Hello,

We build lines that blank round discs from sheet steel. We need a two-axis feeder that stands beside the punch press and moves the sheet under the die both ways, so that discs can be cut in staggered rows. We expect to take about 60 a year. It is a middle-priced machine: it has to last, but it can't be a showpiece.

The steel is oiled, 250 to 500 mm wide and 0.5 to 3 mm thick. It comes as sheets up to 1,750 mm long, or as strip from a coil that has to run through without a limit on length. Allow 30 kg on the feeder. The surface must not be scratched. We change thickness a few times a day.

Both directions run at 25 m/min, with at least 1,300 mm of travel across the feed. Steps should repeat within 0.3 mm. We work two shifts in oil mist and scale.

The die takes the sheet's underside at 833 mm above the floor. The feeder must hold the sheet until at least 800 mm beyond its own floor frame. From 150 mm beyond that frame, the press bolster fills everything up to 700 mm high. Including all movement, keep within 2,800 mm along the press and 2,300 mm in height. Our truck lifts 500 kg. The floor takes M16 anchors.

The control cabinet, with 220 V servo drives, is ordered separately and stands outside the interlocked fence. The feeder must unplug from it for transport. If anything needs regular oil, the press lubricator offers two 6 mm lines from overhead, at about 1.9 m.

The loader must always have an emergency stop in reach. A stop must be controlled first and cut the power afterwards (IEC 60204-1, category 1).

Please send us your proposal.

## Design

## What each direction must push

I take a ramp of 0.1 s to full speed: 0.417 m/s / 0.1 s = 4.2 m/s².

- **Feed:** 30 kg x 4.2 = 125 N, plus 0.2 x 294 = 59 N of drag on the tables. Together that is 184 N.
- **Traverse:** the head and sheet come to about 270 kg (an estimate), so 270 x 4.2 = 1,130 N.
- **Overhang:** the worst static case is 300 N on the last roller, far outside the bench.

## Choices that shape the machine

| Question | Option | At the brief's limits | Result |
|---|---|---|---|
| Hold the sheet | Clamp carriage on a second screw | 1,750 mm stroke; coil must stop for each new grip | Loses |
| | Roller pairs | No limit on length | Chosen |
| Drive the rollers | One lower roller driven | Grips 168 N, needs 184 N | Loses |
| | All seven lower rollers driven | 1,176 N with all gripping | Chosen |
| Traverse screw | 20 mm lead | 1,250 rpm, 86% of whirling speed | Loses |
| | 32 mm lead | 781 rpm, 54% | Chosen |
| Support the press end | Legs beyond the bolster | The press stands there | Loses |
| | Cantilevered head | Anchored bench | Chosen |

Whirling is taken for a 27 mm core, 1.865 m long, with one end fixed: 15.4 / 1.865² x 0.00675 x 5,120 = 153 rad/s, or about 1,460 rpm.

## A head that hangs over the press

Two 15 mm side plates, 640 mm apart, carry the rollers, tables, feed drive and mast. The last roller lies 1,272 mm from the bench's centre line, 922 mm beyond its edge. Past x = 460 mm the plates' lower edge steps up to 741 mm to clear the bolster.

The weakest section is at the roller at x = 471 mm. Between bearing bore and pinch slot only 9 mm is left, with 31 mm under the bore. These two strips give I = 742,000 mm⁴. I allow 100 kg of overhang at 0.4 m and 300 N at 0.8 m. Each plate then takes 316 N m, and 316,000 x 68 / 742,000 = 29 MPa. Sideways, each ramp adds up to (100 x 0.4 + 30 x 0.8) x 4.2 / 2 = 134 N m a plate if the tie rods don't help: 134,000 / 1,500 = 90 MPa, reversed at every step. Fatigue at bore and slot has to be worked out before release.

The rails are 670 mm apart. With 241 kg at the middle of the head's length and 300 N at the tip, the press-side rail takes (2,360 x 802 + 300 x 1,607) / 670 = 3,545 N, or 1,770 N a carriage. The other rail is pulled up by 885 N. The carriages are rated at 26.5 kN. The bench must be anchored in use. Unanchored, it can tip if someone climbs on the overhang, so a prop carries the overhang during building and transport. It has two legs of the mast's 50 mm tube with a rail between them, stands 741 mm high and is held by four M8 screws under the side plates, around x = 960 mm. It isn't drawn, as it comes off before the feeder goes under the die. There, hardwood blocks and wedges on the bolster, delivered with the prop, carry the overhang until the anchors are tight.

## Grip, and getting an edge into the nip

Four springs press on each upper roller. A 2 mm wire with seven coils on a 10 mm mean diameter gives 23.3 N/mm. Compressed 6 mm on a 2 mm sheet, that is 140 N each and 560 N a roller. At a friction of 0.3, one nip pulls 168 N.

A closed nip would refuse a 2 mm sheet. The edge would meet the 30 mm radius at 21°, where the resistance is 0.38 of the load and the lower roller drives with only 0.3. So a bar inside each plate holds the empty nips 0.3 mm under the sheet's thickness. The angle falls to 8° and the resistance to 0.14. The bars have ramps of 1 in 10, which lock themselves. An M8 screw on each side moves its bar, eight turns to a millimetre of nip, from 0 to 4 mm. At 4 mm the nips free a sheet.

Both rollers of a pair have 5 mm TPU covers, and the tables lie 2 mm below the pass line, so that the sheet runs on soft faces in the nips. Its tail still slides on the infeed table, and a thin sheet's front end on the two bridge tables. Bare steel would scratch it there, so a self-adhesive film of UHMW polyethylene, 0.5 mm thick, covers all three. Its face lies 2 - 0.5 = 1.5 mm below the pass line, and it runs down over the tables' lips, so that a sheet meets its edge only at the guide slots and round holes. Whether it lifts there is to be tested.

## Seven rollers in step

One 750 W servo with a 20:1 gearbox gives 2.4 x 20 x 0.9 = 43 N m at the rollers. All nips slip at 1,176 x 0.03 = 35 N m on a 2 mm sheet, and at 41 N m on a 3 mm one, so the motor is not the limit. At 25 m/min it turns 2,650 rpm of its 3,000.

Seven 08B chains pass the drive from roller to roller on equal 16-tooth sprockets. Stations are 14 or 21 whole pitches apart, so the teeth stay in phase and every chain has an even number of links. Fourteen pitches throughout would need eight stations. Two longer gaps save one, and a table bridges each. The motor plate slides 8 mm to tension the first chain; an acetal shoe on a slotted bracket sets each of the others.

## Moving the head sideways

The 1.5 kW servo gives 10 N m rated and 25 N m peak. The ramp needs 1,130 x 0.032 / (2π x 0.9) = 6.4 N m, and about 2.3 N m more for screw and rotor. The coupling takes 60 N m. A pair of angular contact bearings fixes the motor end, and the other end floats. Rubber buffers stop a runaway head, and a spring-applied brake holds the screw when power is off.

Facing a 2.2 m weldment would need a large mill. Instead, 2 mm beds of steel-filled epoxy are poured under one setting frame, for both rails and both screw housings.

## Making 60 a year

No press tool pays at this volume. Only the roller covers get moulds and the screw housings a pattern.

| Pieces | Material | Process | What it asks of the shape |
|---|---|---|---|
| Bench, mast, prop | S235 | Sawn tube, laser-cut plate, welded, painted | Square or mitred cuts |
| Screw housings | Cast iron | Sand cast, milled | 1.5° draft, bores taken from the sole |
| Saddle girders, nut plate | S235 | Laser cut, milled | Mating faces in one set-up |
| Side plates | S235 | Laser cut, slots and bores milled, drilled | Flat, 4.5 mm slot corners |
| Rollers | S235, TPU | Tube and turned journals welded, seats ground, cover moulded | Cover true to the seats |
| Slide blocks | S235 | Milled | 43.5 mm tongue in a 44 mm slot |
| Tables | S235, polyethylene film | Laser cut, folded, zinc plated, film stuck on | Open corners |
| Chain guards | DC01 | Laser cut, folded, welded, powder coated | 2 mm bends |
| Chain shoes | Acetal | Laser cut, milled | Rib from one side |
| Cleats, tie rods | S235 | Sawn bar, tapped | Stock sections |

Laser-cut edges are broken by hand before coating. Rails, ball screw, servos, flange bearings, chains, sprockets and switches are bought.

## Cables, oil and stops

Five sockets on a box at the bench's end take the cabinet's leads. They differ in pins and key angles, so no plug fits the wrong one. A rolling carrier of 90 mm radius brings five cables to the head. Two limit switches, a home switch and two sheet switches report through one board there.

The chains need oil, so a mast on the head meets the overhead lines at 1,860 and 1,900 mm. Two drip pipes under the guard have a hole over each chain.

One stop button rides on the head beside the infeed; the other stands at the bench's far corner.

## Building and servicing it

1. Weld and paint the bench, pour the beds, then fit rails and screw.
2. Bolt the saddle together, then add the side plates, tie rods and prop.
3. Push each driven roller in through the far plate's bearing bore. It comes out the same way.
4. Fit feed drive, tables, gap bars and chains, then drop in the pinch rollers from above.
5. Add mast, guards, boxes and cables.
6. At the press, take off the prop, set the feeder under the die and wedge up the overhang from the bolster. Shim the feet until all six bear, or the anchors would bend the long beams. Tighten the anchors, take out the blocks and set the nips.

The oil hoses have a loop, so a guard can be drawn off before they are unplugged.

## Check against the brief

| Target | Verdict |
|---|---|
| Width 250 to 500 mm, thickness 0.5 to 3 mm | Settings met: guides 200 to 570 mm, nips up to 4 mm; running 0.5 mm sheet across the open gaps to be tested |
| Sheets of 1,750 mm, coil | Not met: about 1,300 mm hangs behind the table as a sheet enters. A stand with a brush top, 1,500 + 500 = 2,000 mm wide, must be added, and how a coil follows the head worked out |
| 30 kg | Not shown: two nips need a friction of 184 / 1,120 = 0.16, and the 0.3 above is assumed. To be measured on oiled steel; if it is less, stiffer springs are needed. In a single nip the ramp must be gentler |
| No scratches | To be tested: the sheet's faces meet only TPU covers and plastic film |
| 25 m/min, both directions | Met: 781 rpm of the traverse servo's 1,500, and 2,650 of the feed servo's 3,000 |
| Travel 1,300 mm | Met: 1,500 mm |
| Repeat 0.3 mm | Not shown: at 9 Hz the ramp bends the overhang 4.2 / (2π x 9)² = 1.3 mm sideways. A smoother ramp and the time to settle must be worked out, then tested |
| Two shifts | Carriages at 1.8 of 26.5 kN, screw at 1.1 of 23.7 kN; side plates' fatigue open; wear of chains, covers and table film to be tested |
| Pass line 833 mm | Nominally met, but up to about 0.4 mm low between two legs, plus the side plates' own bending, still to be worked out; droop to be tested, and the die's tolerance asked of the buyer |
| Held 800 mm beyond the frame | Met: 1,272 - 435 = 837 mm beyond the middle foot, which stands out furthest |
| Clear of a 700 mm bolster | Met: 738 mm under the screw heads |
| 2,800 mm long, 2,300 mm high | Met: 2,540 and 2,020 mm |
| 500 kg | Estimated at 465 kg, or 475 kg with the prop; to be weighed. With the prop, its centre of mass lies about 640 mm from the head's edge on the loading side, so the truck's limit at that reach must be asked |
| Unplugs from the cabinet | Met: five sockets |
| M16 floor anchors | Met: an 18 mm hole in each foot |
| Two 6 mm oil lines at about 1.9 m | Heights met: inlets at 1,860 and 1,900 mm; the buyer must say whether the lines have slack for the head's travel |
| Stops in reach, category 1 | Not met: two stations are fitted, but neither is in reach from a long sheet's tail; the stand must carry two more, spread along its 2,000 mm edge; stopping to be tested |
| Middle price | Not costed; parts and hours must be priced before release |

Trade-offs, some still open:

- With the head midway between two legs, the last roller could droop about 0.4 mm if the long beams were hinged at the legs: the press-side rail sinks 0.15 mm and the other rises 0.04 mm, so 0.15 + 0.19 x 937 / 670. The welded corners reduce that. Without the anchored middle leg under each long beam, it would be about 4 mm. The middle feet point outward, where a drill reaches their anchor holes from above.
- The overhang sways sideways at an estimated 9 to 12 Hz, so the traverse needs smooth ramps.
- Narrow strip sinks deeper into the covers and wants a tighter nip than 0.3 mm.
- Going from 0.5 to 3 mm takes 20 turns by hand on each side. Whether that suits a few changes a day is for the buyer to say.
- Rails and screw lie open, though the carriages have wipers. The ball nut has them too, against scale. If a trial shows that scale gets past, both need bellows. The nips lie open as well, so the feeder may run only inside the closed fence.

## Still to cure: the sheet's tail

The model that follows still lacks the stand with its two stop buttons. Its frame, the buttons' wiring and the way a coil follows the head have to be worked out, and they hold up the release.

design.py (build123d, millimetres) builds the pieces and their assembly, and ends with product, the parts list, where each made piece names the folder of its shop programs. Its other words: bodies: what moves as one, the first standing still; joins: how the copies of a body hold; joints: a tree, each at 0 in the pose drawn; stops: copies that meet at the end of a range; couples: gears, screws, belts and cables; springs: their two ends; cables: drawn only; order: each copy with the way it comes from, and how far; show: about six seconds of the product at work; carries: the load of its use; yearly: how many are made in a year; spec: the ratings, loads, sizes and flows of such a product; drives: what moves each axis; tools: tool points with their payload. Part 1 of 4:

FILE: design.py
"""Two-axis roll feeder for a punch press: a ball screw carries the head along the bench, seven pairs of rollers feed the sheet across it."""

import functools
import math

from build123d import *


SIDES = (-1, 1)
UP, DOWN, RIGHT, LEFT, BACK, FRONT = (0, 0, 1), (0, 0, -1), (1, 0, 0), (-1, 0, 0), (0, 1, 0), (0, -1, 0)
ON = (Align.CENTER, Align.CENTER, Align.MIN)
UNDER = (Align.CENTER, Align.CENTER, Align.MAX)
PITCH = {3: 0.5, 4: 0.7, 5: 0.8, 6: 1, 8: 1.25, 10: 1.5, 12: 1, 16: 1.5, 20: 1, 25: 1.5}  # fine threads from M12 on
CLEAR = {3: 3.2, 4: 4.5, 5: 5.5, 6: 6.6, 8: 9, 10: 11, 12: 12.5, 16: 16.4, 20: 20.4, 22: 22.4, 25: 25.4}
COUNTERBORE = {6: (11, 6.5), 8: (14, 8.5)}  # for ISO 4762 heads
COUNTERSINK_D = 13.44  # ISO 10642 M6
CLINCH_HOLE, CLINCH_BODY = 6.4, 8.7  # self-clinching nuts M5
SEAT_FIT = 0.01  # k6 under a bearing
PIN_FIT = 0.02  # holes that grip a dowel are reamed so much under size
LEAD_IN, WELD_GAP = 0.5, 0.15

# Bench
BENCH_W = 700
BENCH_L = 2200
BENCH_H = 560
TUBE, TUBE_WALL = 100, 3
BRACE, BRACE_WALL, BRACE_Z = 80, 2, 185
LONG_BRACE_Z = 225
FOOT_L, FOOT_T, FOOT_TOE, ANCHOR_D = 200, 15, 85, 18  # takes an M16 anchor
BEAM_CAP_T = 3
DECK_Z, DECK_T, DECK_INSET = 520, 2, 5
PAD_W, PAD_L, PAD_T = 244, 200, 12
PLUG_WELDS, PLUG_WELD_D = [(-90, 100), (90, 100)], 11
# No mill takes the welded bench: the beds of both rails and both housings are poured in steel-filled epoxy under one setting frame
BED_T = 2
LEG_X = (BENCH_W - TUBE) / 2
MID_Y = BENCH_L / 2
LEG_YS = (TUBE / 2, BENCH_L - TUBE / 2)
CROSS_YS = (LEG_YS[0], PAD_L, MID_Y, BENCH_L - PAD_L, LEG_YS[1])

# Profile rails of size 25 with flanged blocks
RAIL_X, RAIL_W, RAIL_H, RAIL_WAIST, RAIL_PITCH, RAIL_HOLES, RAIL_SINK = 335, 23, 22, 16.6, 60, 37, 9
BLOCK_H, BLOCK_GAP, BLOCK_W, BLOCK_BODY, BLOCK_FLANGE, BLOCK_L, BLOCK_STEEL = 36, 5.5, 70, 47, 14, 84, 58
BLOCK_BOLTS = (57, 45)
BLOCK_Y = 270
SEAT_W, SEAT_T, SHOULDER_H, SHOULDER_W = 30, 8, 4, 6
SEAT_OFFSET = RAIL_W / 2 + SHOULDER_W - SEAT_W / 2
RAIL_Z = BENCH_H + SEAT_T + BED_T

# Traverse drive
HOUSING_W, HOUSING_L, HOUSING_H, HOUSING_AXIS, HOUSING_INSET = 148, 156, 128, 64, 10
HOUSING_DRAFT, WELL_DRAFT, CAST_R = 1.5, 2, 5
WELL_W, WELL_FROM, WELL_TO, WELL_R = 120, 20, 116, 10
EAR_W, EAR_T, EAR_SPOT_D, EAR_SPOT_T = 222, 13, 22, 11
EAR_BOLTS = (186, 90)
DOWEL_D, DOWEL_L = 8, 24
SERVO_FLANGE, SERVO_FLANGE_T, SERVO_PILOT, SERVO_PCD, SERVO_L = 130, 14, 110, 145, 210  # 130 frame servo with brake
SERVO_SHAFT, SERVO_SHAFT_L, PILOT_DEPTH = 22, 57, 34
SERVO_CORE, FEED_CORE = (64, 85), (40, 55)  # diameter and length of the rotors' magnet stacks
SERVO_PLUGS, SERVO_PLUG_X = (140, 195), 90  # power and encoder
BEARING_D, BEARING_OD, BEARING_B = 25, 52, 15  # 7205 and 6205
ABUTMENT_D = 45  # bore of the shoulder behind the outer rings
SPACER_BORE, COVER_BORE, SPIGOT_PLAY = 25.1, 33, 0.1
COVER_D, COVER_T, COVER_PCD, BEARING_INSET = 84, 10, 68, 2
COVER_GAP = 0.5  # under the fixed end's cover, so that its screws, at 8 N m, clamp the outer rings on the shoulder
COVER_RELIEF = (44, 1)  # clears the seal and the inner ring
SCREW_D, SCREW_LEAD, JOURNAL_L, JOURNAL_THREAD, DRIVE_END_D, DRIVE_END_L, TAIL_L = 32, 32, 65, 18, 20, 30, 20
TAIL_FLOAT = 5  # room for the floating bearing under its cover
CIRCLIP_D, TAIL_CLIP_D, CIRCLIP_T, CLIP_GROOVE = 23.9, 19, 1.2, 1.3  # DIN 471 on shafts of 25 and 20
CIRCLIP_RING, TAIL_CLIP_RING, PLIER_HOLE = (3, 4.4, 4.2), (2.6, 4, 3.6), 2  # width, lugs and gap
LOCK_NUT_D, LOCK_NUT_T = 38, 9  # KMK5
NUT_D, NUT_L, NUT_FLANGE_D, NUT_FLANGE_T, NUT_FLAT, NUT_PCD = 58, 71, 92, 15, 68, 74
NUT_BOLTS = (NUT_PCD * math.cos(math.radians(30)), NUT_PCD * math.sin(math.radians(30)))
COUPLING_D, HUB_L, SPIDER_T, HUB_SCREW = 55, 26, 14, (19, 9, 9)  # takes up 0.2 between the motor pilot and the bearing seat
COVER_SPIGOT = BEARING_INSET + COVER_GAP
SPACER_L = COVER_T + BEARING_INSET
SEAT_DEPTH = 2 * BEARING_B + BEARING_INSET
SCREW_Z = DECK_Z + PAD_T + BED_T + HOUSING_AXIS
SERVO_Y = BENCH_L - HOUSING_INSET
SHOULDER_Y = SERVO_Y - HOUSING_L - COVER_T
TAIL_Y = HOUSING_INSET + HOUSING_L - BEARING_INSET - TAIL_FLOAT
THREAD_L = SHOULDER_Y - TAIL_Y
STROKE, OVERRUN = 1500, 20  # from full speed the head stops 12 past a limit switch
HEAD_Y = 1035
TRAVERSE = [MID_Y + s * (STROKE / 2 + OVERRUN) - HEAD_Y for s in SIDES]

# Saddle, bolted and dowelled together from milled pieces
INNER_Y = 320  # half the width between the side plates
SHOE_W, SHOE_L, SHOE_T, SHOE_OUT = 130, 110, 16, 15
SOLE_SCREW_YS = (-25, 5)  # up through a shoe into its girder
NUT_BLOCK_W, NUT_BLOCK_L, NUT_BLOCK_UP, NUT_BLOCK_DOWN, NUT_BLOCK_CHAMFER = 104, 60, 45, 38, 12
NUT_BLOCK_BOLTS = (84, 36)
NUT_PLATE_W, NUT_PLATE_T, NUT_PLATE_FLARE, NUT_PLATE_BOLTS = 140, 14, 140, (2 * RAIL_X, 100)
LAND_DEPTH, LAND_MARGIN, NUT_PLATE_HOLD_XS = 1, 4, (-280, -100, 100, 280)  # its milled lands, and holes that hold it on the machine
# A pair of buffers stops the loaded head from full speed, with the drive pushing at its peak, in 17 of the 20 mm that are free.
BUFFER_D, BUFFER_H, BUFFER_STUD, BUFFER_X, BUFFER_UP = 50, 30, 10, 54, 43
BUFFER_PLATE_W, BUFFER_PLATE_H, BUFFER_PLATE_T, BUFFER_BOLT_X, SCREW_ROOM = 170, 62, 12, 14, 10
SWITCH_D, SWITCH_L, SWITCH_GAP, THIN_NUT_T = 12, 55, 2, 4  # M12 inductive switches
TAB_W, TAB_L, TAB_T, TAB_LAP, HOME_AHEAD = 40, 112, 5, 5, 28
SHOE_Z = RAIL_Z + BLOCK_H
SADDLE_Z = SHOE_Z + SHOE_T
NUT_PLATE_Z = SCREW_Z + NUT_BLOCK_UP
BUFFER_Z = SCREW_Z + BUFFER_UP
TAB_Z = BUFFER_Z + BUFFER_PLATE_H / 2
BUFFER_TIP = MID_Y - STROKE / 2 - OVERRUN - HOUSING_INSET - HOUSING_L
BUFFER_PLATE_Y = BUFFER_TIP - BUFFER_H - BUFFER_PLATE_T
LIMIT_Y = BUFFER_TIP + OVERRUN

# Saddle girders, as distance from the head's middle and height
GIRDER_T, GIRDER_TOP, GIRDER_R = 25, 722, 10
GIRDER_HALF = [(195, 600), (217, SADDLE_Z), (INNER_Y, SADDLE_Z), (INNER_Y, GIRDER_TOP), (290, GIRDER_TOP), (200, 660), (95, NUT_PLATE_Z)]
GIRDER_SCREW_ZS, GIRDER_DOWEL_Z = (635, 684, 709), 659
GIRDER_HOLDS = [(s * y, z) for s in SIDES for y, z in ((130, 623), (260, 672))]  # hold it on the machine

# Chains 08B-1 on sprockets of 16 teeth
CHAIN_P, CHAIN_ROLLER, CHAIN_INNER, CHAIN_PLATE, CHAIN_H, CHAIN_PIN, CHAIN_W = 12.7, 8.51, 7.75, 1.6, 11.8, 4.45, 17
TEETH, TOOTH_W, SPROCKET_OD, SPROCKET_HUB, SPROCKET_L = 16, 7.2, 69.5, 45, 28
SPROCKET_R = CHAIN_P / 2 / math.sin(math.pi / TEETH)
KEY_W, KEY_L, KEY_SEAT, KEY_WAY, MOTOR_KEY_L, HUB_KEY_L = 6, 50, 3.5, 2.8, 25, 20  # DIN 6885 A

# Rollers
FIRST_ROLL_X, ROLL_Z, ROLL_D, ROLL_L = 27, 803, 60, 600
ROLL_WALL = 3
SHORT_SPAN, LONG_SPAN, MOTOR_SPAN = 14, 21, 12  # in chain pitches
SPANS = (SHORT_SPAN, LONG_SPAN, SHORT_SPAN, SHORT_SPAN, LONG_SPAN, SHORT_SPAN)
ROLL_XS = [FIRST_ROLL_X + CHAIN_P * sum(SPANS[:k]) for k in range(len(SPANS) + 1)]
GAP_XS = [(a + b) / 2 for a, b in zip(ROLL_XS, ROLL_XS[1:])]
PLUG_L, PLUG_PLAY, COLLAR_T = 12, 0.3, 3
SHAFT_D, SHAFT_PLAY, NECK_D = 20, 0.02, 25
CORE_D, CORE_WALL, SLEEVE_L = 50, 2.5, 590  # precision tube under a polyurethane cover
PINCH_BORE, PINCH_OD, PINCH_B, PINCH_NECK = 15, 32, 9, 19  # 6002
SHEET_L, SHEET_W, SHEET_T, SHEET_TAIL = 1750, 500, 2, -420
PASS_Z = ROLL_Z + ROLL_D / 2
PINCH_Z = PASS_Z + SHEET_T + ROLL_D / 2

# Piloted flange unit UCFC204
UCFC_D = 100  # diameter of the flange
UCFC_PCD = 78  # bolt circle
UCFC_HOLE = 12  # bolt hole
UCFC_G = 7  # flange thickness
UCFC_PILOT = 62  # h8 spigot, in an H8 bore
UCFC_PLAY = 0.04  # of the spigot in its bore
UCFC_SPIGOT = 5  # length of the spigot
UCFC_BOSS = 59  # diameter of the housing over the flange
UCFC_HUB = 20.5  # height of the housing
UCFC_I = 10  # height of the bearing's middle
UCFC_BORE = 20  # shaft diameter
UCFC_SEAT = 47  # ball seat of the insert
UCFC_B = 31  # inner ring's length
UCFC_SHORT = 12.7  # inner ring from the middle to its short end
UCFC_BO = 17  # insert's outer ring width
UCFC_RIM = 28.2  # inner ring's outside
UCFC_GRUB = 6  # two grub screws, 120 degrees apart
UCFC_KEY = 3  # hexagon key for them
UCFC_END = 4.8  # grub screws from the long end

# Side plates and roller holders
PLATE_T, PLATE_LEFT, PLATE_TOP, PLATE_LOW, OVERHANG_LOW, STEP_X, PLATE_FOOT = 15, -432, 890, 666, 741, 460, 120
NOSE = [(1324, OVERHANG_LOW), (1352, 763), (1366, ROLL_Z), (1354, 866), (1326, PLATE_TOP)]
FOOT_GAP = 1  # over the shoes, as the dowels carry the plates
SLOT_W, SLOT_R, SLIDE_PLAY, LIFT = 44, 4.5, 0.5, 3
HEEL_R, HEEL_DROP = 40, 19  # the slide blocks' round underside
SLIDE_T, SLIDE_FLANGE_W, SLIDE_FLANGE_T, SLIDE_RELIEF, RELIEF_DEPTH = 20, 56, 5, 28, 2
END_PLAY, SLOT_SPARE = 1, 1  # along a welded roller, and under its blocks when no sheet is in
CAP_L, CAP_W, CAP_T = 76, 22, 8
PILLAR_D, PILLAR_WALL, PILLAR_H, PILLAR_X = 12, 2.5, 20, 29
SPRING_D, SPRING_WIRE, SPRING_COILS, SPRING_FREE, SPRING_X, SPRING_SEAT = 12, 2, 7, 31, 10, 2  # 140 N each on a 2 mm sheet
PIN_D, PIN_L = 6, 30
ROD_D, ROD_Z = 20, 873
ROD_XS = [GAP_XS[k] for k in (2, 3, 5)]
PROP_XS = [GAP_XS[4] + s * 38 for s in SIDES]  # screws of the prop that carries the overhang in transport
OUTER_Y = INNER_Y + PLATE_T
PLATE_Y = INNER_Y + PLATE_T / 2
SPRING_Y = INNER_Y + SPRING_D / 2
SLOT_FLOOR = PINCH_Z - HEEL_DROP - SHEET_T - SLOT_SPARE
SLIDE_Y = INNER_Y - END_PLAY / 2 - SLIDE_FLANGE_T
CAP_Z = PLATE_TOP + PILLAR_H
SPRING_Z = PINCH_Z + SLOT_W / 2 - SPRING_SEAT
RING_Y = OUTER_Y + UCFC_I - UCFC_SHORT
SPROCKET_Y = RING_Y + UCFC_B
KEY_Y = SPROCKET_Y + SPROCKET_L
KEY_TOP = SHAFT_D / 2 - KEY_SEAT + KEY_W
PLATE_SCREWS = [(s * RAIL_X, z) for s in SIDES for z in GIRDER_SCREW_ZS]
PLATE_DOWELS = [(s * RAIL_X, GIRDER_DOWEL_Z) for s in SIDES]
ROW_YS = [SPROCKET_Y + TOOTH_W / 2 + k * SPROCKET_L for k in (0, 1)]

# A gap bar lies inside each side plate, with a ramp under every slide block. Its screw sets the empty nips 0.3 under
# the sheet's thickness, so that the sheet's edge runs in, or opens them to free a sheet: eight turns to a millimetre
NIP_GAP, NIP_RANGE = 1.7, (0, 4)
BAR_W, BAR_H, BAR_PLAY, BAR_END = 8, 15, 0.5, 1340
RAMP_RUN, RAMP_DEPTH, RAMP_FLOOR, RAMP_BACK = 10, 6.5, 16, 13  # 1 in 10 locks itself
REST_D, REST_L, REST_HEAD, REST_THREAD, REST_NECK = 8, 10, (13, 5.5), 11, (4.6, 2.6)  # ISO 7379 shoulder screws 8 x 10, M6
REST_X, REST_Z, REST_PLAY = 40, 831, 0.2
GAP_LUG, GAP_LUG_L = 18, 22
GAP_BLOCK, GAP_BLOCK_W, GAP_BLOCK_X, GAP_BLOCK_UNDER, GAP_BORE, GAP_BOLTS = 30, 20, -426, 9, 8.4, (16, 13)
WAVE_WASHER_T, GAP_NUT = 0.5, (13, 6.8, 9.2)  # DIN 137 and ISO 7040, M8
BAR_Z = REST_Z + REST_D / 2
BAR_TOP = BAR_Z + BAR_H
BAR_TRAVEL = [round((NIP_GAP - gap) * RAMP_RUN) for gap in NIP_RANGE[::-1]]
BAR_START = GAP_BLOCK_X + GAP_BLOCK + GAP_NUT[2] - BAR_TRAVEL[0]
RAMP_Z = PINCH_Z - SHEET_T + NIP_GAP - HEEL_DROP - HEEL_R * (math.hypot(1, 1 / RAMP_RUN) - 1)  # under the roller's axis
RAMP_XS = [round(x - (RAMP_Z - BAR_TOP + RAMP_DEPTH) * RAMP_RUN, 1) for x in ROLL_XS]
GAP_SCREW_Y, GAP_SCREW_Z = INNER_Y - GAP_BLOCK_W / 2, BAR_TOP + GAP_LUG / 2
GAP_BLOCK_SCREWS = [(GAP_BLOCK_X + (GAP_BLOCK + s * GAP_BOLTS[0]) / 2, GAP_SCREW_Z + GAP_BOLTS[1]) for s in SIDES]
BAR_RESTS = [(x + s * REST_X, REST_Z) for x in ROLL_XS for s in SIDES]
BAR_KEEPER = (BAR_START + GAP_LUG_L + BAR_TRAVEL[1] + REST_HEAD[0] / 2, BAR_TOP + REST_PLAY + REST_D / 2)

# A shoe is set down on the slack upper strand of each chain between two rollers; its slots take up 1.3% of wear or more
TENSIONER_W, TENSIONER_H, TENSIONER_REACH, TENSIONER_T = 40, 70, 80, 5
TENSIONER_BOLTS, TENSIONER_BOLT_Z, TENSIONER_TRAVEL = 20, 793, 30
TENSIONER_XS = [x + shift for x, shift in zip(GAP_XS, (0, 0, 10, 0, 0, -10))]  # clear of the guards' cleats
CHAIN_SHOE_W, CHAIN_SHOE_H, CHAIN_SHOE_T, CHAIN_SHOE_RIB, CHAIN_SHOE_R = 38, 8, 4, 7, 60
CHAIN_SHOE_Z = ROLL_Z + SPROCKET_R + CHAIN_ROLLER / 2 + CHAIN_SHOE_H
TENSIONER_SCREWS = [(x + s * TENSIONER_BOLTS / 2, TENSIONER_BOLT_Z) for x in TENSIONER_XS for s in SIDES]

# Feed drive
MOTOR_ANGLE = 360 / TEETH
MOTOR_X = FIRST_ROLL_X - MOTOR_SPAN * CHAIN_P * math.cos(math.radians(MOTOR_ANGLE))
MOTOR_Z = ROLL_Z - MOTOR_SPAN * CHAIN_P * math.sin(math.radians(MOTOR_ANGLE))
GEAR_D, GEAR_L, GEAR_PILOT, GEAR_PCD, GEAR_SHAFT_L, GEAR_RATIO, FEED_MOTOR_L = 80, 115, 60, 70, 42, 20, 135  # 80 frame
MOTOR_PLATE_W, MOTOR_PLATE_H, MOTOR_PLATE_T, MOTOR_BOLTS, TAKE_UP = 130, 120, 8, (92, 90), 8
FEED_PLUGS, FEED_PLUG_X = (195, 235), 52  # power and encoder
MOTOR_KEY_Y = ROW_YS[0] + (TOOTH_W - SPROCKET_L) / 2

# Tables
TABLE_T, TABLE_FLANGE, TABLE_GAP, TABLE_SCREW_Z = 2.5, 32, 36, 812
TABLE_FLOAT = 1.5  # a table is screwed to the far side plate, and slides on shoulder screws at the near one
TABLE_LIP = 20  # folded down along both free edges, to carry the table from plate to plate
TABLE_NOTCH = (13, 18)  # in each corner, round a rest of the gap bar
TABLE_Z = PASS_Z - 2
EYE_Z = TABLE_Z - 0.5
INFEED = (PLATE_LEFT + 6, FIRST_ROLL_X - TABLE_GAP)
INFEED_SCREW_XS = (-400, -220, -40)
BRIDGE_XS = [GAP_XS[k] for k in (1, 4)]
BRIDGE_L, BRIDGE_SCREWS = LONG_SPAN * CHAIN_P - 2 * TABLE_GAP, 100
TABLE_SCREW_XS = [*INFEED_SCREW_XS, *(x + s * BRIDGE_SCREWS / 2 for x in BRIDGE_XS for s in SIDES)]
GUIDE_X, GUIDE_L, GUIDE_W, GUIDE_H, GUIDE_BOLTS, GUIDE_SLOT = -300, 220, 20, 12, 140, (110, 295)
GUIDE_Y = SHEET_W / 2 + 0.5 + GUIDE_W / 2
EYE_XS, EYE_HOLE, EYE_DROP, EYE_FOOT, EYE_W = (-45, BRIDGE_XS[1]), 24, 24, 40, 30  # sheet switches

# Red chain guards
GUARD_T, GUARD_R, GUARD_DEPTH, GUARD_TOP, GUARD_LEFT, GUARD_TUCK, GUARD_SEAM = 1.5, 2, 100, 885, -282, 18, 0.5
CLEAT, CLEAT_L, CLEAT_BOLTS = 20, 40, 24
CLEATS = [(x, z, s) for xs, low in (((-230, 420), PLATE_LOW), ((528, 1215), OVERHANG_LOW)) for x in xs for z, s in ((low, -1), (GUARD_TOP, 1))]
CLEAT_SCREWS = [(x + i * CLEAT_BOLTS / 2, z - s * (GUARD_T + CLEAT / 2)) for x, z, s in CLEATS for i in SIDES]
GUARD_FACE, GUARD_ROOF, GUARD_FLOOR = GUARD_T - GUARD_DEPTH, GUARD_TOP - GUARD_T, OVERHANG_LOW + GUARD_T  # inside faces
DEEP_FLOOR, DEEP_BEVEL = PLATE_LOW + GUARD_T, 25
DEEP_SECTION = [(0, GUARD_ROOF), (GUARD_FACE, GUARD_ROOF), (GUARD_FACE, DEEP_FLOOR + DEEP_BEVEL), (GUARD_FACE + GUARD_TUCK, DEEP_FLOOR), (0, DEEP_FLOOR)]
NOSE_ZS = [min(max(z, GUARD_FLOOR), GUARD_ROOF) for _, z in NOSE]
NOSE_RIM = [(x, GUARD_FACE + GUARD_TUCK * max(ROLL_Z - z, 0) / (ROLL_Z - GUARD_FLOOR), z) for (x, _), z in zip(NOSE, NOSE_ZS)]

# Mast
POST, POST_WALL, MAST_TOP, ARM_L, ARM_CAP_T = 50, 3, 2020, 190, 2
MAST_X = GAP_XS[0]
MAST_RAIL, MAST_RAIL_Z, TIP_RAIL, RAIL_WALL = 40, 1795, 20, 2
MAST_FOOT_W, MAST_FOOT_H, MAST_BOLTS = 96, 30, 36
MAST_SHOE_T, MAST_SHOE_BOLTS, MAST_FLOAT = 8, 72, 2  # slots in the shoes take up the welded mast's width
POST_Z = PLATE_TOP + FOOT_GAP
POST_Y = OUTER_Y - POST / 2
TIE_SCREWS = [(x, ROD_Z) for x in (*ROD_XS, MAST_X - MAST_BOLTS / 2, MAST_X + MAST_BOLTS / 2)]
OIL_D, OIL_RISE, OIL_MOUTH = 6, 12, 20
OIL_INLETS = [(396, 47), (414, 82)]  # on the guard: x, and distance from the side plate
OIL_CRESTS = (338, 288)  # x at which the oil lines cross the far side plate
OIL_FEED_ZS, OIL_EXIT_Z = (1900, 1860), 935
POST_GROMMET = (20, 15, 25)  # hole, bore and lip

# Drip pipes over the two rows of chains
PIPE_X, PIPE_Z, PIPE_WALL, PIPE_HOLE, DRIP_D = -50, 858, 1, 6.2, 1
PIPE_ENDS = (1300, 1215)
DRIP_XS = [ROLL_XS[row::2] for row in (0, 1)]
HOLDER_XS, HOLDER_L = (-20, 300, 695, 1140), 90
HOSE_YS = [OUTER_Y + y for _, y in OIL_INLETS]
LOOP_L, LOOP_H = 150, 40
PUSH_D, PUSH_DEPTH = 13, 15  # push-in fittings for 6 mm tube

# Electrics
BOX_W, BOX_H, BOX_D, BOX_T = 110, 160, 80, 2
RIM_W, RIM_T, GASKET_T, GASKET_SQUEEZED = 12, 4, 3, 2
BOX_BOLTS, BOX_BOLT_Y = (56, 26), 38
LID_SCREWS = [(s * (BOX_W + RIM_W) / 2, k * (BOX_H + RIM_W) / 2) for s in SIDES for k in (-1, 0, 1)]
BOX_PAD_H, BOX_PAD_T = 44, 10
BASE_BOX = (170, BENCH_L + BOX_PAD_T, 410)
HEAD_BOX = (-112, HEAD_Y + OUTER_Y, 762)
GROMMET, GROMMET_LIP = (25, 19, 31), 2  # hole, bore and lip
BASE_ENTRY_Y, HEAD_ENTRY_Y, HEAD_ENTRY_D = -14, -45, 42
# M20 sockets, by their pins and the angle between their two keys: no plug fits another's socket
SOCKETS = {"Traverse power": (6, 60), "Feed power": (4, 100), "Traverse encoder": (9, 140), "Feed encoder": (12, 180), "Control": (17, 240)}
FLOOR_SOCKETS, SIDE_SOCKETS = [(28, 20), (-28, 55)], [(y, 45) for y in (50, -50, 0)]
GLANDS = [FLOOR_SOCKETS[0], (-15, 45), (28, 62)]  # M16, for the traverse's power and encoder and the bench's stop button
FITTING_THREAD, SOCKET_BACK, BUNDLE_GLAND = 9, 13, (33, 30)
BOX_EARTHS, HEAD_EARTH = [(12, 45), (-12, 45)], (-250, 690)
LUG_W, LUG_L, LUG_T, LUG_TUBE, LOCK_WASHER_T = 8.5, 15.75, 1.7, 4.8, 0.6
LEAD_D, STOP_LEAD_D = 4, 5
BUNDLE = [(8, 5, 0), (6, -1, 5.5), (6, -1, -5.5), (3, -1.5, 0), (STOP_LEAD_D, -6.5, 0)]  # power, encoder, signal, earth and stop to the head: diameter and place
SENSOR_BUNDLE = [*((LEAD_D, x, y) for x, y in ((-6, -3), (-5.5, 3.5), (0, 6.5), (5.5, 3.5), (6, -3))), (6, 0, -3)]  # five switches and the signal cable
SIGNAL_Y = HEAD_ENTRY_Y + SENSOR_BUNDLE[-1][2]
CLIP_XS, CLIP_Z, CLIP_REACH, CLIP_BAND = range(-20, 901, 230), 752, 10, 1.2
BOARD_W, BOARD_H, BOARD_T, BOARD_BOLTS, BOARD_Y, STANDOFF_D, STANDOFF_H = 76, 70, 1.6, (68, 62), 25, 4.2, 10
TERMINAL_PITCH, TERMINAL_Y, TERMINAL_Z, LEAD_Z = 12, 29, 14, 740
CARRIER_X, CARRIER_D, CARRIER_R, CARRIER_Z, ANCHOR_Y, FITTING_L = -200, 28, 90, 545, 1415, 35
ANCHOR_W, ANCHOR_T, DECK_HOLE_Y = 60, 4, 1365

# Two stop stations face the loading side: one on the bench's far corner, one on the head beside the infeed
STOP_BOX, STOP_BOX_H, STOP_BASE_H, STOP_WALL, STOP_BOX_R, STOP_BOLTS, STOP_ENTRY, STOP_PITCH = 68, 53, 27, 2.5, 5, (40, 54), 15.5, 1.5
STOP_PLATE_W, STOP_POST_T, STOP_POST_LAP, STOP_POST_ZS, STOP_POST_KNEE = 72, 5, 90, (470, 550), 46
STOP_BRACKET_T, STOP_BRACKET_FOOT, STOP_REACH, STOP_BRACKET_BOLTS = 4, 45, 45, (44, 32)
BENCH_STOP = (-BENCH_W / 2 - STOP_POST_T, 2360, 680)
HEAD_STOP = (-340, HEAD_Y + OUTER_Y + STOP_REACH, 850)
STOP_BRACKET_SCREWS = [(HEAD_STOP[0] + STOP_BRACKET_BOLTS[1], HEAD_STOP[2] + s * STOP_BRACKET_BOLTS[0] / 2) for s in SIDES]
PLATE_GLAND = (HEAD_STOP[0] - STOP_ENTRY, 760)
BEAM_CLIP_XS, BEAM_CLIP_Z, POST_CLIP = (40, -220), 440, (2290, 510)


def at(x, y, z, axis=UP, x_dir=None):
    """The place of a piece whose own z points along axis."""
    return Location(Plane((x, y, z), x_dir=x_dir or (UP if abs(axis[0]) == 1 else RIGHT), z_dir=axis))


def across(side):
    return (0, side, 0)


def corners(size, x=0, y=0):
    return [(x + i * size[0] / 2, y + j * size[1] / 2) for i in SIDES for j in SIDES]


def on_circle(pcd):
    return corners((pcd / math.sqrt(2),) * 2)


@functools.cache
def tapped(m, depth):
    """A blind tapped hole down from z = 0, with the tap drill three pitches deeper."""
    core, floor = (m - PITCH[m]) / 2, depth + 3 * PITCH[m]
    with BuildPart() as hole:
        with BuildSketch(Plane.XZ):
            Polygon((0, 0), (0, -floor - 0.6 * core), (core, -floor), (core, -depth), (m / 2, -depth), (m / 2, 0), align=None)
        revolve(axis=Axis.Z)
    return hole.part


def dowel_hole():
    """A blind hole down from z = 0 that grips half a dowel."""
    r, floor = (DOWEL_D - PIN_FIT) / 2, DOWEL_L / 2 + 3
    with BuildPart() as hole:
        with BuildSketch(Plane.XZ):
            Polygon((0, 0), (0, -floor - 0.6 * r), (r, -floor), (r, 0), align=None)
        revolve(axis=Axis.Z)
    return hole.part


def keyseat(d, z, length):
    """The seat of a DIN 6885 A key, on the +x side of a shaft that lies along z."""
    with BuildPart() as seat:
        with BuildSketch(Plane((d / 2 - KEY_SEAT, 0, z), x_dir=UP, z_dir=RIGHT)):
            SlotOverall(length, KEY_W)
        extrude(amount=KEY_W)
    return seat.part


def box_tube(w, h, wall, length):
    with BuildPart() as tube:
        with BuildSketch():
            RectangleRounded(w, h, 2 * wall)
            RectangleRounded(w - 2 * wall, h - 2 * wall, wall, mode=Mode.SUBTRACT)
        extrude(amount=length)
    return tube.part


def round_tube(d, bore, length):
    with BuildPart() as tube:
        with BuildSketch():
            Circle(d / 2)
            Circle(bore / 2, mode=Mode.SUBTRACT)
        extrude(amount=length)
    return tube.part


def folded(path, spans, t, r):
    """Sheet folded about x. path: its inside corners (y, z), turning left; spans: its ends (x0, x1) at each corner."""
    points = [Vector(0, y, z) for y, z in path]
    ways = [(b - a).normalized() for a, b in zip(points, points[1:])]
    turns = [0, *(a.get_angle(b) for a, b in zip(ways, ways[1:])), 0]
    setbacks = [r * math.tan(math.radians(turn / 2)) for turn in turns]
    with BuildPart() as sheet:
        for k, way in enumerate(ways):
            inward = Vector(RIGHT).cross(way)
            start, end = setbacks[k], (points[k + 1] - points[k]).length - setbacks[k + 1]
            (a0, a1), (b0, b1) = spans[k], spans[k + 1]
            with BuildSketch(Plane(points[k], x_dir=RIGHT, z_dir=inward)):
                Polygon((a0, start), (a1, start), (b1, end), (b0, end), align=None)
            extrude(amount=-t)
            if turns[k + 1] > 1:
                edge = points[k] + way * end
                with BuildSketch(Plane(edge, x_dir=RIGHT, z_dir=way)):
                    Polygon((b0, 0), (b1, 0), (b1, t), (b0, t), align=None)
                revolve(axis=Axis(edge + inward * r, RIGHT), revolution_arc=turns[k + 1])
    return sheet.part


def angle(width, foot, height, t):
    """A bracket whose foot lies on z = 0 toward -y, and whose upright has its outer face on y = 0."""
    return folded([(-foot, t), (-t, t), (-t, height)], [(-width / 2, width / 2)] * 3, t, t)


# ---- Bench

def make_foot_plate():
    with BuildPart() as foot:
        with BuildSketch():
            with Locations((0, FOOT_L / 2 - FOOT_TOE)):
                RectangleRounded(TUBE, FOOT_L, 3)
            with Locations((0, -FOOT_TOE / 2)):
                Circle(ANCHOR_D / 2, mode=Mode.SUBTRACT)
        extrude(amount=FOOT_T)
    return foot.part


def make_leg():
    return box_tube(TUBE, TUBE, TUBE_WALL, BENCH_H - TUBE - FOOT_T)


def make_long_beam():
    """y is up; the threads for the rail's screws run on through its top wall."""
    length = BENCH_L - 2 * BEAM_CAP_T
    with BuildPart() as beam:
        add(box_tube(TUBE, TUBE, TUBE_WALL, length))
        with Locations(at(LEG_X - RAIL_X, TUBE / 2, length / 2, BACK)):
            with GridLocations(1, RAIL_PITCH, 1, RAIL_HOLES):
                Hole(6 / 2, TUBE_WALL)
    return beam.part


def make_beam_cap():
    with BuildPart() as cap:
        with BuildSketch():
            RectangleRounded(TUBE, TUBE, 2 * TUBE_WALL)
        extrude(amount=BEAM_CAP_T)
    return cap.part


def make_cross_beam():
    return box_tube(TUBE, TUBE, TUBE_WALL, BENCH_W - 2 * TUBE)


def make_end_beam():
    """The last cross beam, tapped for the clips of the stop button's cable; x is up."""
    with BuildPart() as beam:
        add(make_cross_beam())
        with Locations(*[at(BEAM_CLIP_Z - DECK_Z + TUBE / 2, -TUBE / 2, x + BENCH_W / 2 - TUBE, FRONT) for x in BEAM_CLIP_XS]):
            Hole(4 / 2, TUBE_WALL)
    return beam.part


def make_box_pad():
    """Welded to the far cross beam, and tapped for the connector box and the earth screws. Origin: the middle of the box's back."""
    with BuildPart() as pad:
        with BuildSketch():
            with Locations((0, BOX_BOLT_Y)):
                RectangleRounded(BOX_W, BOX_PAD_H, 3)
        extrude(amount=BOX_PAD_T)
        with Locations(*corners(BOX_BOLTS, 0, BOX_BOLT_Y), *BOX_EARTHS):
            Hole(5 / 2)
    return pad.part


def make_cross_brace():
    return box_tube(BRACE, BRACE, BRACE_WALL, BENCH_W - 2 * TUBE)


def make_long_brace():
    return box_tube(BRACE, BRACE, BRACE_WALL, (BENCH_L - 3 * TUBE) / 2)


def make_deck():
    length = BENCH_L - 2 * DECK_INSET
    with BuildPart() as deck:
        with BuildSketch():
            Rectangle(BENCH_W - 2 * TUBE, length)
            with GridLocations(1, length - PAD_L, 1, 2):
                Rectangle(PAD_W + 1, PAD_L + 1, mode=Mode.SUBTRACT)
            with Locations((CARRIER_X, DECK_HOLE_Y - MID_Y)):
                Circle(GROMMET[0] / 2, mode=Mode.SUBTRACT)
        extrude(amount=DECK_T)
    return deck.part


def make_housing_pad():
    """Origin under the middle of the screw housing."""
    with BuildPart() as pad:
        with BuildSketch():
            with Locations((0, DECK_INSET + PAD_L / 2 - HOUSING_INSET - HOUSING_L / 2)):
                RectangleRounded(PAD_W, PAD_L, 3)
        extrude(amount=PAD_T)
        with Locations(*PLUG_WELDS):
            Hole(PLUG_WELD_D / 2)
        with GridLocations(*EAR_BOLTS, 2, 2):
            Hole(10 / 2)
        with GridLocations(EAR_BOLTS[0], 1, 2, 1):
            Hole((DOWEL_D - PIN_FIT) / 2)
    return pad.part


def make_housing_bed():
    with BuildPart() as bed:
        Box(EAR_W, HOUSING_L, BED_T, align=UNDER)
        with GridLocations(*EAR_BOLTS, 2, 2):
            Hole(CLEAR[10] / 2)
        with GridLocations(EAR_BOLTS[0], 1, 2, 1):
            Hole(CLEAR[8] / 2)
    return bed.part


def make_rail_seat():
    """Along x, with the rail's middle on y = 0."""
    with BuildPart() as seat:
        with Locations((0, SEAT_OFFSET)):
            Box(BENCH_L, SEAT_W, SEAT_T, align=ON)
        with GridLocations(RAIL_PITCH, 1, RAIL_HOLES, 1):
            Hole(6 / 2)
    return seat.part


def make_rail_bed():
    """The rail lies on z = 0, against the shoulder on the +y side."""
    with BuildPart() as bed:
        with Locations((0, SEAT_OFFSET)):
            Box(BENCH_L, SEAT_W, BED_T, align=UNDER)
        with Locations((0, (RAIL_W + SHOULDER_W) / 2)):
            Box(BENCH_L, SHOULDER_W, SHOULDER_H, align=ON)
        with GridLocations(RAIL_PITCH, 1, RAIL_HOLES, 1):
            Hole(CLEAR[6] / 2)
    return bed.part


def make_stop_post():
    """Reaches past the head's travel, then rises to the stop station; its x is the bench's y, its y the height."""
    (low, high), (_, y, z), half = STOP_POST_ZS, BENCH_STOP, STOP_PLATE_W / 2
    root = BENCH_L - STOP_POST_LAP
    with BuildPart() as post:
        with BuildSketch() as outline:
            Polygon((root, low), (y - half, low), (y + half, low + 2 * half), (y + half, z + half), (y - half, z + half),
                    (y - half, high + STOP_POST_KNEE), (y - half - STOP_POST_KNEE, high), (root, high), align=None)
            fillet(outline.vertices(), STOP_BOX_R)
        extrude(amount=STOP_POST_T)
        with Locations(*corners(STOP_BOLTS, y, z), (POST_CLIP[0], POST_CLIP[1] + CLIP_REACH)):
            Hole(4 / 2)
    return post.part


def make_carrier_anchor():
    rise = CARRIER_Z - DECK_Z - DECK_T
    with BuildPart() as anchor:
        add(angle(ANCHOR_W, 30, rise + 25, ANCHOR_T))
        with Locations(at(0, 0, rise, BACK)):
            Hole(25 / 2, ANCHOR_T)
    return anchor.part


# ---- Traverse drive

def housing_casting(stock=0):
    """The screw housing before it is bored, with stock on both ends and the sole. Origin: the screw's axis at the motor face."""
    sole, top = -HOUSING_AXIS - stock, HOUSING_H - HOUSING_AXIS
    spread = 2 * stock * math.tan(math.radians(HOUSING_DRAFT))
    with BuildPart() as casting:
        for width, height in ((HOUSING_W, HOUSING_H), (EAR_W, EAR_T)):
            with BuildSketch(Plane.XY.offset(sole)):
                with Locations((0, HOUSING_L / 2)):
                    Rectangle(width + spread, HOUSING_L + 40)
            extrude(amount=height + stock, taper=HOUSING_DRAFT)
        lengthwise = casting.edges().filter_by(Axis.Y)
        fillet([e for e in lengthwise if sole + 1 < e.center().Z < top - 1], CAST_R)
        fillet(casting.edges().filter_by(Axis.Y).group_by(Axis.Z)[-1], CAST_R / 2)
        with BuildSketch(Plane.XY.offset(top)):
            with Locations((0, (WELL_FROM + WELL_TO) / 2)):
                RectangleRounded(WELL_W, WELL_TO - WELL_FROM, WELL_R)
        extrude(amount=sole - top, taper=WELL_DRAFT, mode=Mode.SUBTRACT)
        lean = (top - sole) * math.tan(math.radians(1)) + 0.2 if stock else 0
        with BuildSketch(Plane.YZ):
            Polygon((-stock - lean, sole), (HOUSING_L + stock + lean, sole), (HOUSING_L + stock, top), (-stock, top), align=None)
        extrude(amount=EAR_W, both=True, mode=Mode.INTERSECT)
    return casting.part


def make_screw_housing():
    with BuildPart() as housing:
        add(housing_casting())
        with Locations(at(0, 0, 0, FRONT)):  # face for a 130 frame servo
            Hole(SERVO_PILOT / 2, PILOT_DEPTH)
            with Locations(*on_circle(SERVO_PCD)):
                add(tapped(8, 13), mode=Mode.SUBTRACT)
        with Locations(at(0, HOUSING_L, 0, BACK)):
            CounterBoreHole(ABUTMENT_D / 2, BEARING_OD / 2, SEAT_DEPTH, HOUSING_L / 2)
            with Locations(*on_circle(COVER_PCD)):
                add(tapped(6, 15), mode=Mode.SUBTRACT)
        mouths = [e for e in housing.edges().filter_by(GeomType.CIRCLE) if e.radius > BEARING_D and abs(abs(e.arc_center.Y - HOUSING_L / 2) - HOUSING_L / 2) < 0.01]
        chamfer(mouths, LEAD_IN)
        with Locations((0, HOUSING_L / 2, EAR_SPOT_T - HOUSING_AXIS)):
            with GridLocations(*EAR_BOLTS, 2, 2):
                Hole(CLEAR[10] / 2)
                Cylinder(EAR_SPOT_D / 2, EAR_T, align=ON, mode=Mode.SUBTRACT)
            with GridLocations(EAR_BOLTS[0], 1, 2, 1):
                Hole(DOWEL_D / 2)
    return housing.part


def make_bearing_cover():
    """The flange stands on z = 0; at the fixed end the spigot under it clamps the outer rings against the housing's shoulder."""
    with BuildPart() as cover:
        Cylinder(COVER_D / 2, COVER_T, align=ON)
        Cylinder((BEARING_OD - SPIGOT_PLAY) / 2, COVER_SPIGOT, align=UNDER)
        rims = cover.edges().filter_by(GeomType.CIRCLE).sort_by(Axis.Z)
        chamfer([rims[0], rims[-1]], LEAD_IN)
        Hole(COVER_BORE / 2)
        with Locations(at(0, 0, -COVER_SPIGOT, DOWN)):
            Hole(COVER_RELIEF[0] / 2, COVER_RELIEF[1])
        with Locations(*[(x, y, COVER_T) for x, y in on_circle(COVER_PCD)]):
            CounterBoreHole(CLEAR[6] / 2, COUNTERBORE[6][0] / 2, COUNTERBORE[6][1])
    return cover.part


def make_bearing_spacer():
    return round_tube(SCREW_D, SPACER_BORE, SPACER_L)


def make_nut_block():
    """Bored along z for the 32 x 32 ball nut, whose flange seats on z = 0; y is up."""
    with BuildPart() as block:
        with BuildSketch() as face:
            with Locations((0, (NUT_BLOCK_UP - NUT_BLOCK_DOWN) / 2)):
                Rectangle(NUT_BLOCK_W, NUT_BLOCK_UP + NUT_BLOCK_DOWN)
            chamfer(face.vertices().group_by(Axis.Y)[0], NUT_BLOCK_CHAMFER)
        extrude(amount=-NUT_BLOCK_L)
        Hole(NUT_D / 2)
        chamfer(block.edges().filter_by(GeomType.CIRCLE).sort_by(Axis.Z)[-1], LEAD_IN)
        with GridLocations(*NUT_BOLTS, 2, 2):
            add(tapped(8, 18), mode=Mode.SUBTRACT)
        with Locations(at(0, NUT_BLOCK_UP, -NUT_BLOCK_L / 2, BACK)):
            with GridLocations(*NUT_BLOCK_BOLTS, 2, 2):
                add(tapped(8, 18), mode=Mode.SUBTRACT)
    return block.part


# ---- Saddle

def make_saddle_shoe():
    """Origin on the middle of its rail block; it reaches out along y under the side plate."""
    with BuildPart() as shoe:
        with BuildSketch():
            with Locations((0, SHOE_OUT)):
                Rectangle(SHOE_W, SHOE_L)
        extrude(amount=SHOE_T)
        with Locations(*[(x, y, SHOE_T) for x, y in corners(BLOCK_BOLTS)], *[at(0, y, 0, DOWN) for y in SOLE_SCREW_YS]):
            CounterBoreHole(CLEAR[8] / 2, COUNTERBORE[8][0] / 2, COUNTERBORE[8][1])
    return shoe.part


def girder_outline():
    with BuildSketch() as outline:
        Polygon(*GIRDER_HALF, *[(-y, z) for y, z in GIRDER_HALF[::-1]], align=None)
        fillet([v for v in outline.vertices() if abs(v.X) < INNER_Y - 1], GIRDER_R)
    return outline.sketch


def make_saddle_girder():
    """Lies flat: its x runs along the bench, its y is the height. Its soles, ends and seat are milled in one set-up."""
    middle = GIRDER_T / 2
    with BuildPart() as girder:
        extrude(girder_outline(), amount=GIRDER_T)
        with Locations(*[at(s * INNER_Y, z, middle, (s, 0, 0)) for s in SIDES for z in GIRDER_SCREW_ZS]):
            add(tapped(10, 23), mode=Mode.SUBTRACT)
        with Locations(*[at(s * (BLOCK_Y + y), SADDLE_Z, middle, FRONT) for s in SIDES for y in SOLE_SCREW_YS],
                       *[at(s * NUT_PLATE_BOLTS[1] / 2, NUT_PLATE_Z, middle, BACK) for s in SIDES]):
            add(tapped(8, 20), mode=Mode.SUBTRACT)
        with Locations(*[at(s * INNER_Y, GIRDER_DOWEL_Z, middle, (s, 0, 0)) for s in SIDES], at(0, NUT_PLATE_Z, middle, BACK)):
            add(dowel_hole(), mode=Mode.SUBTRACT)
        with Locations(*GIRDER_HOLDS):
            Hole(CLEAR[6] / 2)
    return girder.part


def make_nut_plate():
    """Spans the girders. Its three lands, for them and the nut block, lie in one plane, z = 0."""
    end = RAIL_X + GIRDER_T / 2
    with BuildPart() as plate:
        with BuildSketch(Plane.XY.offset(-LAND_DEPTH)):
            Polygon((0, 0), (end, 0), (end, NUT_PLATE_W / 2), (NUT_PLATE_FLARE, NUT_PLATE_W / 2), (BUFFER_PLATE_W / 2, BUFFER_PLATE_Y), (0, BUFFER_PLATE_Y), align=None)
            mirror(about=Plane.YZ)
            mirror(about=Plane.XZ)
        extrude(amount=LAND_DEPTH + NUT_PLATE_T)
        for x, width in ((-RAIL_X, GIRDER_T), (0, NUT_BLOCK_W), (RAIL_X, GIRDER_T)):
            with Locations((x, 0)):
                Box(width + 2 * LAND_MARGIN, 2 * BUFFER_PLATE_Y, LAND_DEPTH, align=UNDER, mode=Mode.SUBTRACT)
        with Locations(*corners(NUT_BLOCK_BOLTS), *corners(NUT_PLATE_BOLTS)):
            Hole(CLEAR[8] / 2)
        with GridLocations(2 * RAIL_X, 1, 2, 1):
            Hole(DOWEL_D / 2)
        with Locations(*[(x, 0) for x in NUT_PLATE_HOLD_XS]):
            Hole(CLEAR[6] / 2)
        with Locations(*[at(i * BUFFER_BOLT_X, s * BUFFER_PLATE_Y, NUT_PLATE_T / 2, across(s)) for s in SIDES for i in SIDES]):
            add(tapped(8, 16), mode=Mode.SUBTRACT)
    return plate.part


def make_buffer_plate():
    """Origin between the two buffers; the notch clears the ball screw."""
    with BuildPart() as plate:
        with BuildSketch():
            RectangleRounded(BUFFER_PLATE_W, BUFFER_PLATE_H, 3)
            with Locations((0, -BUFFER_UP)):
                Circle(SCREW_D / 2 + SCREW_ROOM, mode=Mode.SUBTRACT)
        extrude(amount=BUFFER_PLATE_T)
        with GridLocations(2 * BUFFER_X, 1, 2, 1):
            Hole(10 / 2)
        with Locations(*[(s * BUFFER_BOLT_X, NUT_PLATE_Z + NUT_PLATE_T / 2 - BUFFER_Z) for s in SIDES]):
            Hole(CLEAR[8] / 2)
    return plate.part


def make_switch_tab():
    """Origin at the limit switch; the home switch lies further out."""
    with BuildPart() as tab:
        with BuildSketch():
            with Locations((0, BUFFER_PLATE_Y - TAB_LAP + TAB_L / 2 - LIMIT_Y)):
                RectangleRounded(TAB_W, TAB_L, 4)
            with Locations((0, 0), (0, HOME_AHEAD)):
                Circle(CLEAR[12] / 2, mode=Mode.SUBTRACT)
        extrude(amount=TAB_T)
    return tab.part

# ---- Head. The side plates lie flat: their y is the height over the floor.

@functools.cache
def side_plate():
    feet = [(s * RAIL_X + i * PLATE_FOOT / 2, z) for s in SIDES for i, z in ((-1, PLATE_LOW), (-1, SADDLE_Z + FOOT_GAP), (1, SADDLE_Z + FOOT_GAP), (1, PLATE_LOW))]
    with BuildPart() as plate:
        with BuildSketch() as outline:
            Polygon((PLATE_LEFT, PLATE_TOP), (PLATE_LEFT, PLATE_LOW), *feet, (STEP_X, PLATE_LOW), (STEP_X, OVERHANG_LOW), *NOSE, align=None)
            roots = [(STEP_X, OVERHANG_LOW), *(p for p in feet if p[1] == PLATE_LOW)]
            fillet([v for v in outline.vertices() if (round(v.X), round(v.Y)) in roots], PLATE_T / 2)
            with Locations(*[(x, SLOT_FLOOR + SLOT_W) for x in ROLL_XS]):
                RectangleRounded(SLOT_W, 2 * SLOT_W, SLOT_R, mode=Mode.SUBTRACT)
        extrude(amount=PLATE_T)
        with Locations(*[(x, ROLL_Z) for x in ROLL_XS]):
            with Locations(*on_circle(UCFC_PCD)):
                Hole(10 / 2)
        with Locations(*PLATE_DOWELS):
            Hole(DOWEL_D / 2)
        with Locations(*PLATE_SCREWS, *TIE_SCREWS):
            Hole(CLEAR[10] / 2)
        with Locations(*BAR_RESTS, BAR_KEEPER, *GAP_BLOCK_SCREWS):
            Hole(6 / 2)
        with Locations(*[at(x, OVERHANG_LOW, PLATE_T / 2, FRONT) for x in PROP_XS]):
            add(tapped(8, 16), mode=Mode.SUBTRACT)
        with Locations(*[at(x + s * PILLAR_X, PLATE_TOP, PLATE_T / 2, BACK) for x in ROLL_XS for s in SIDES]):
            add(tapped(6, 15), mode=Mode.SUBTRACT)
    return plate.part


def make_near_side_plate():
    with BuildPart() as plate:
        add(side_plate())
        with BuildSketch():
            with Locations((MOTOR_X, MOTOR_Z)):
                SlotCenterToCenter(TAKE_UP, GEAR_D + 4)
        extrude(amount=PLATE_T, mode=Mode.SUBTRACT)
        with Locations(*[(x, ROLL_Z, PLATE_T) for x in ROLL_XS]):
            CounterSinkHole(UCFC_PILOT / 2, UCFC_PILOT / 2 + LEAD_IN, counter_sink_angle=90)
        with Locations(*corners(MOTOR_BOLTS, MOTOR_X, MOTOR_Z)):
            Hole(8 / 2)
        with Locations(*CLEAT_SCREWS, *TENSIONER_SCREWS, *[(x, TABLE_SCREW_Z) for x in TABLE_SCREW_XS]):
            Hole(6 / 2)
        with Locations(*[(x, PIPE_Z) for x in HOLDER_XS]):
            Hole(CLEAR[6] / 2)
    return plate.part


def make_far_side_plate():
    """A driven roller goes in and out through the bore of its flange unit."""
    with BuildPart() as plate:
        add(side_plate())
        with Locations(*[at(x, ROLL_Z, 0, DOWN) for x in ROLL_XS]):
            CounterSinkHole(UCFC_PILOT / 2, UCFC_PILOT / 2 + LEAD_IN, counter_sink_angle=90)
        with Locations(*[(x, TABLE_SCREW_Z) for x in TABLE_SCREW_XS]):
            Hole(CLEAR[5] / 2)
        with Locations(*STOP_BRACKET_SCREWS):
            Hole(6 / 2)
        with Locations(PLATE_GLAND):
            Hole(16 / 2)
        with Locations((CARRIER_X, CARRIER_Z + 2 * CARRIER_R)):
            Hole(25 / 2)
        with Locations((HEAD_BOX[0], HEAD_BOX[2] + HEAD_ENTRY_Y)):
            Hole(HEAD_ENTRY_D / 2)
        with Locations(*corners(BOX_BOLTS, HEAD_BOX[0], HEAD_BOX[2] + BOX_BOLT_Y), HEAD_EARTH):
            Hole(5 / 2)
        with Locations(*[(x, CLIP_Z + CLIP_REACH) for x in CLIP_XS]):
            Hole(4 / 2)
    return plate.part


def make_tie_rod():
    with BuildPart() as rod:
        Cylinder(ROD_D / 2, 2 * INNER_Y, align=ON)
        with Locations(at(0, 0, 0, DOWN), at(0, 0, 2 * INNER_Y)):
            add(tapped(10, 24), mode=Mode.SUBTRACT)
    return rod.part


def journal(tube_d, wall, neck, neck_end, seat, seat_end):
    """A roller's end: plug and collar at the tube's end (z = 0), then neck and bearing seat."""
    with BuildPart() as end:
        Cylinder((tube_d - 2 * wall - PLUG_PLAY) / 2, PLUG_L, align=UNDER)
        Cylinder((tube_d - wall) / 2, COLLAR_T, align=ON)
        Cylinder(neck / 2, neck_end - ROLL_L / 2, align=ON)
        Cylinder(seat / 2, seat_end - ROLL_L / 2, align=ON)
        rims = end.edges().filter_by(GeomType.CIRCLE).sort_by(Axis.Z)
        chamfer([rims[0], rims[-1]], LEAD_IN)
    return end.part


def make_roller_tube():
    return round_tube(CORE_D, CORE_D - 2 * ROLL_WALL, ROLL_L)


def make_roller_sleeve():
    # A roller maker grinds the cover; here it is moulded to size on its core, which the mould holds by the ground journals
    return round_tube(ROLL_D, CORE_D, SLEEVE_L)


def make_drive_journal():
    with BuildPart() as end:
        add(journal(CORE_D, ROLL_WALL, NECK_D, RING_Y - END_PLAY, SHAFT_D - SHAFT_PLAY, SPROCKET_Y + 2 * SPROCKET_L + 1))
        add(keyseat(SHAFT_D, KEY_Y - ROLL_L / 2, KEY_L), mode=Mode.SUBTRACT)
    return end.part


def make_tail_journal():
    with BuildPart() as end:
        add(journal(CORE_D, ROLL_WALL, NECK_D, RING_Y, SHAFT_D - SHAFT_PLAY, SPROCKET_Y + 5))
        with Locations((0, 0, SPROCKET_Y - ROLL_L / 2)):
            add(round_tube(NECK_D, TAIL_CLIP_D, CLIP_GROOVE), mode=Mode.SUBTRACT)
    return end.part


def make_pinch_core():
    return round_tube(CORE_D, CORE_D - 2 * CORE_WALL, ROLL_L)


def make_pinch_sleeve():
    return make_roller_sleeve()


def make_pinch_journal():
    return journal(CORE_D, CORE_WALL, PINCH_NECK, SLIDE_Y, PINCH_BORE + SEAT_FIT, SLIDE_Y + PINCH_B)


def make_slide_block():
    """Holds a 6002 bearing in its flanged face (z = 0); y is up. The flange's round heel stands on the gap bar."""
    with BuildPart() as block:
        for width, depth in ((SLOT_W - SLIDE_PLAY, SLIDE_T), (SLIDE_FLANGE_W, SLIDE_FLANGE_T)):
            with BuildSketch():
                Rectangle(width, SLOT_W)
                with Locations((0, HEEL_R - HEEL_DROP)):
                    Circle(HEEL_R, mode=Mode.INTERSECT)
            extrude(amount=-depth)
        CounterBoreHole(SLIDE_RELIEF / 2, PINCH_OD / 2, PINCH_B, PINCH_B + RELIEF_DEPTH)
        chamfer(block.edges().filter_by(GeomType.CIRCLE).sort_by(Axis.Z)[-1], LEAD_IN)
        with Locations(*[at(s * SPRING_X, SLOT_W / 2, SLIDE_Y - SPRING_Y, BACK) for s in SIDES]):
            Hole(CLEAR[12] / 2, SPRING_SEAT)
    return block.part


def make_cap_plate():
    """The pins stand toward +y, the inside of the head."""
    with BuildPart() as cap:
        with BuildSketch():
            RectangleRounded(CAP_L, CAP_W, 2)
        extrude(amount=CAP_T)
        with Locations(*[(s * PILLAR_X, 0, CAP_T) for s in SIDES]):
            CounterSinkHole(CLEAR[6] / 2, COUNTERSINK_D / 2, counter_sink_angle=90)
        with Locations(*[(s * SPRING_X, PLATE_Y - SPRING_Y) for s in SIDES]):
            Hole((PIN_D - PIN_FIT) / 2)
    return cap.part


def make_pillar():
    return round_tube(PILLAR_D, PILLAR_D - 2 * PILLAR_WALL, PILLAR_H)


def make_pinch_spring():
    return round_tube(SPRING_D, SPRING_D - 2 * SPRING_WIRE, CAP_Z - SPRING_Z)


def make_gap_bar():
    """Stands on z = 0; x is the machine's."""
    floor = BAR_H - RAMP_DEPTH
    with BuildPart() as bar:
        with BuildSketch(Plane.XZ):
            with Locations((BAR_START, 0)):
                Rectangle(BAR_END - BAR_START, BAR_H, align=Align.MIN)
            with Locations(*[(x, floor) for x in RAMP_XS]):
                Polygon((0, 0), (RAMP_DEPTH * RAMP_RUN, RAMP_DEPTH), (-RAMP_FLOOR - RAMP_BACK, RAMP_DEPTH), (-RAMP_FLOOR, 0), align=None, mode=Mode.SUBTRACT)
        extrude(amount=BAR_W / 2, both=True)
    return bar.part


def make_gap_lug():
    with BuildPart() as lug:
        Box(GAP_LUG, GAP_LUG, GAP_LUG_L, align=ON)
        Hole(8 / 2)
    return lug.part


def make_gap_block():
    """Bears the gap screw, which lies along z; x is up."""
    with BuildPart() as block:
        with Locations((GAP_BLOCK / 2 - GAP_BLOCK_UNDER, 0)):
            Box(GAP_BLOCK, GAP_BLOCK_W, GAP_BLOCK, align=ON)
        Hole(GAP_BORE / 2)
        with Locations(*[at(z - GAP_SCREW_Z, 0, x - GAP_BLOCK_X, BACK) for x, z in GAP_BLOCK_SCREWS]):
            Hole(CLEAR[6] / 2)
    return block.part


def make_tensioner():
    """y is up. Its three tapped holes take the shoe over either row of chains."""
    with BuildPart() as bracket:
        add(angle(TENSIONER_W, TENSIONER_H, TENSIONER_REACH, TENSIONER_T))
        with BuildSketch():
            with Locations((0, TENSIONER_BOLT_Z + TENSIONER_TRAVEL / 2 - CHAIN_SHOE_Z - TENSIONER_T)):
                with GridLocations(TENSIONER_BOLTS, 1, 2, 1):
                    SlotCenterToCenter(TENSIONER_TRAVEL, CLEAR[6], rotation=90)
        extrude(amount=TENSIONER_T, mode=Mode.SUBTRACT)
        with Locations(at(0, 0, sum(ROW_YS) / 2 - OUTER_Y, BACK)):
            with GridLocations(1, SPROCKET_L, 1, 3):
                Hole(4 / 2)
    return bracket.part
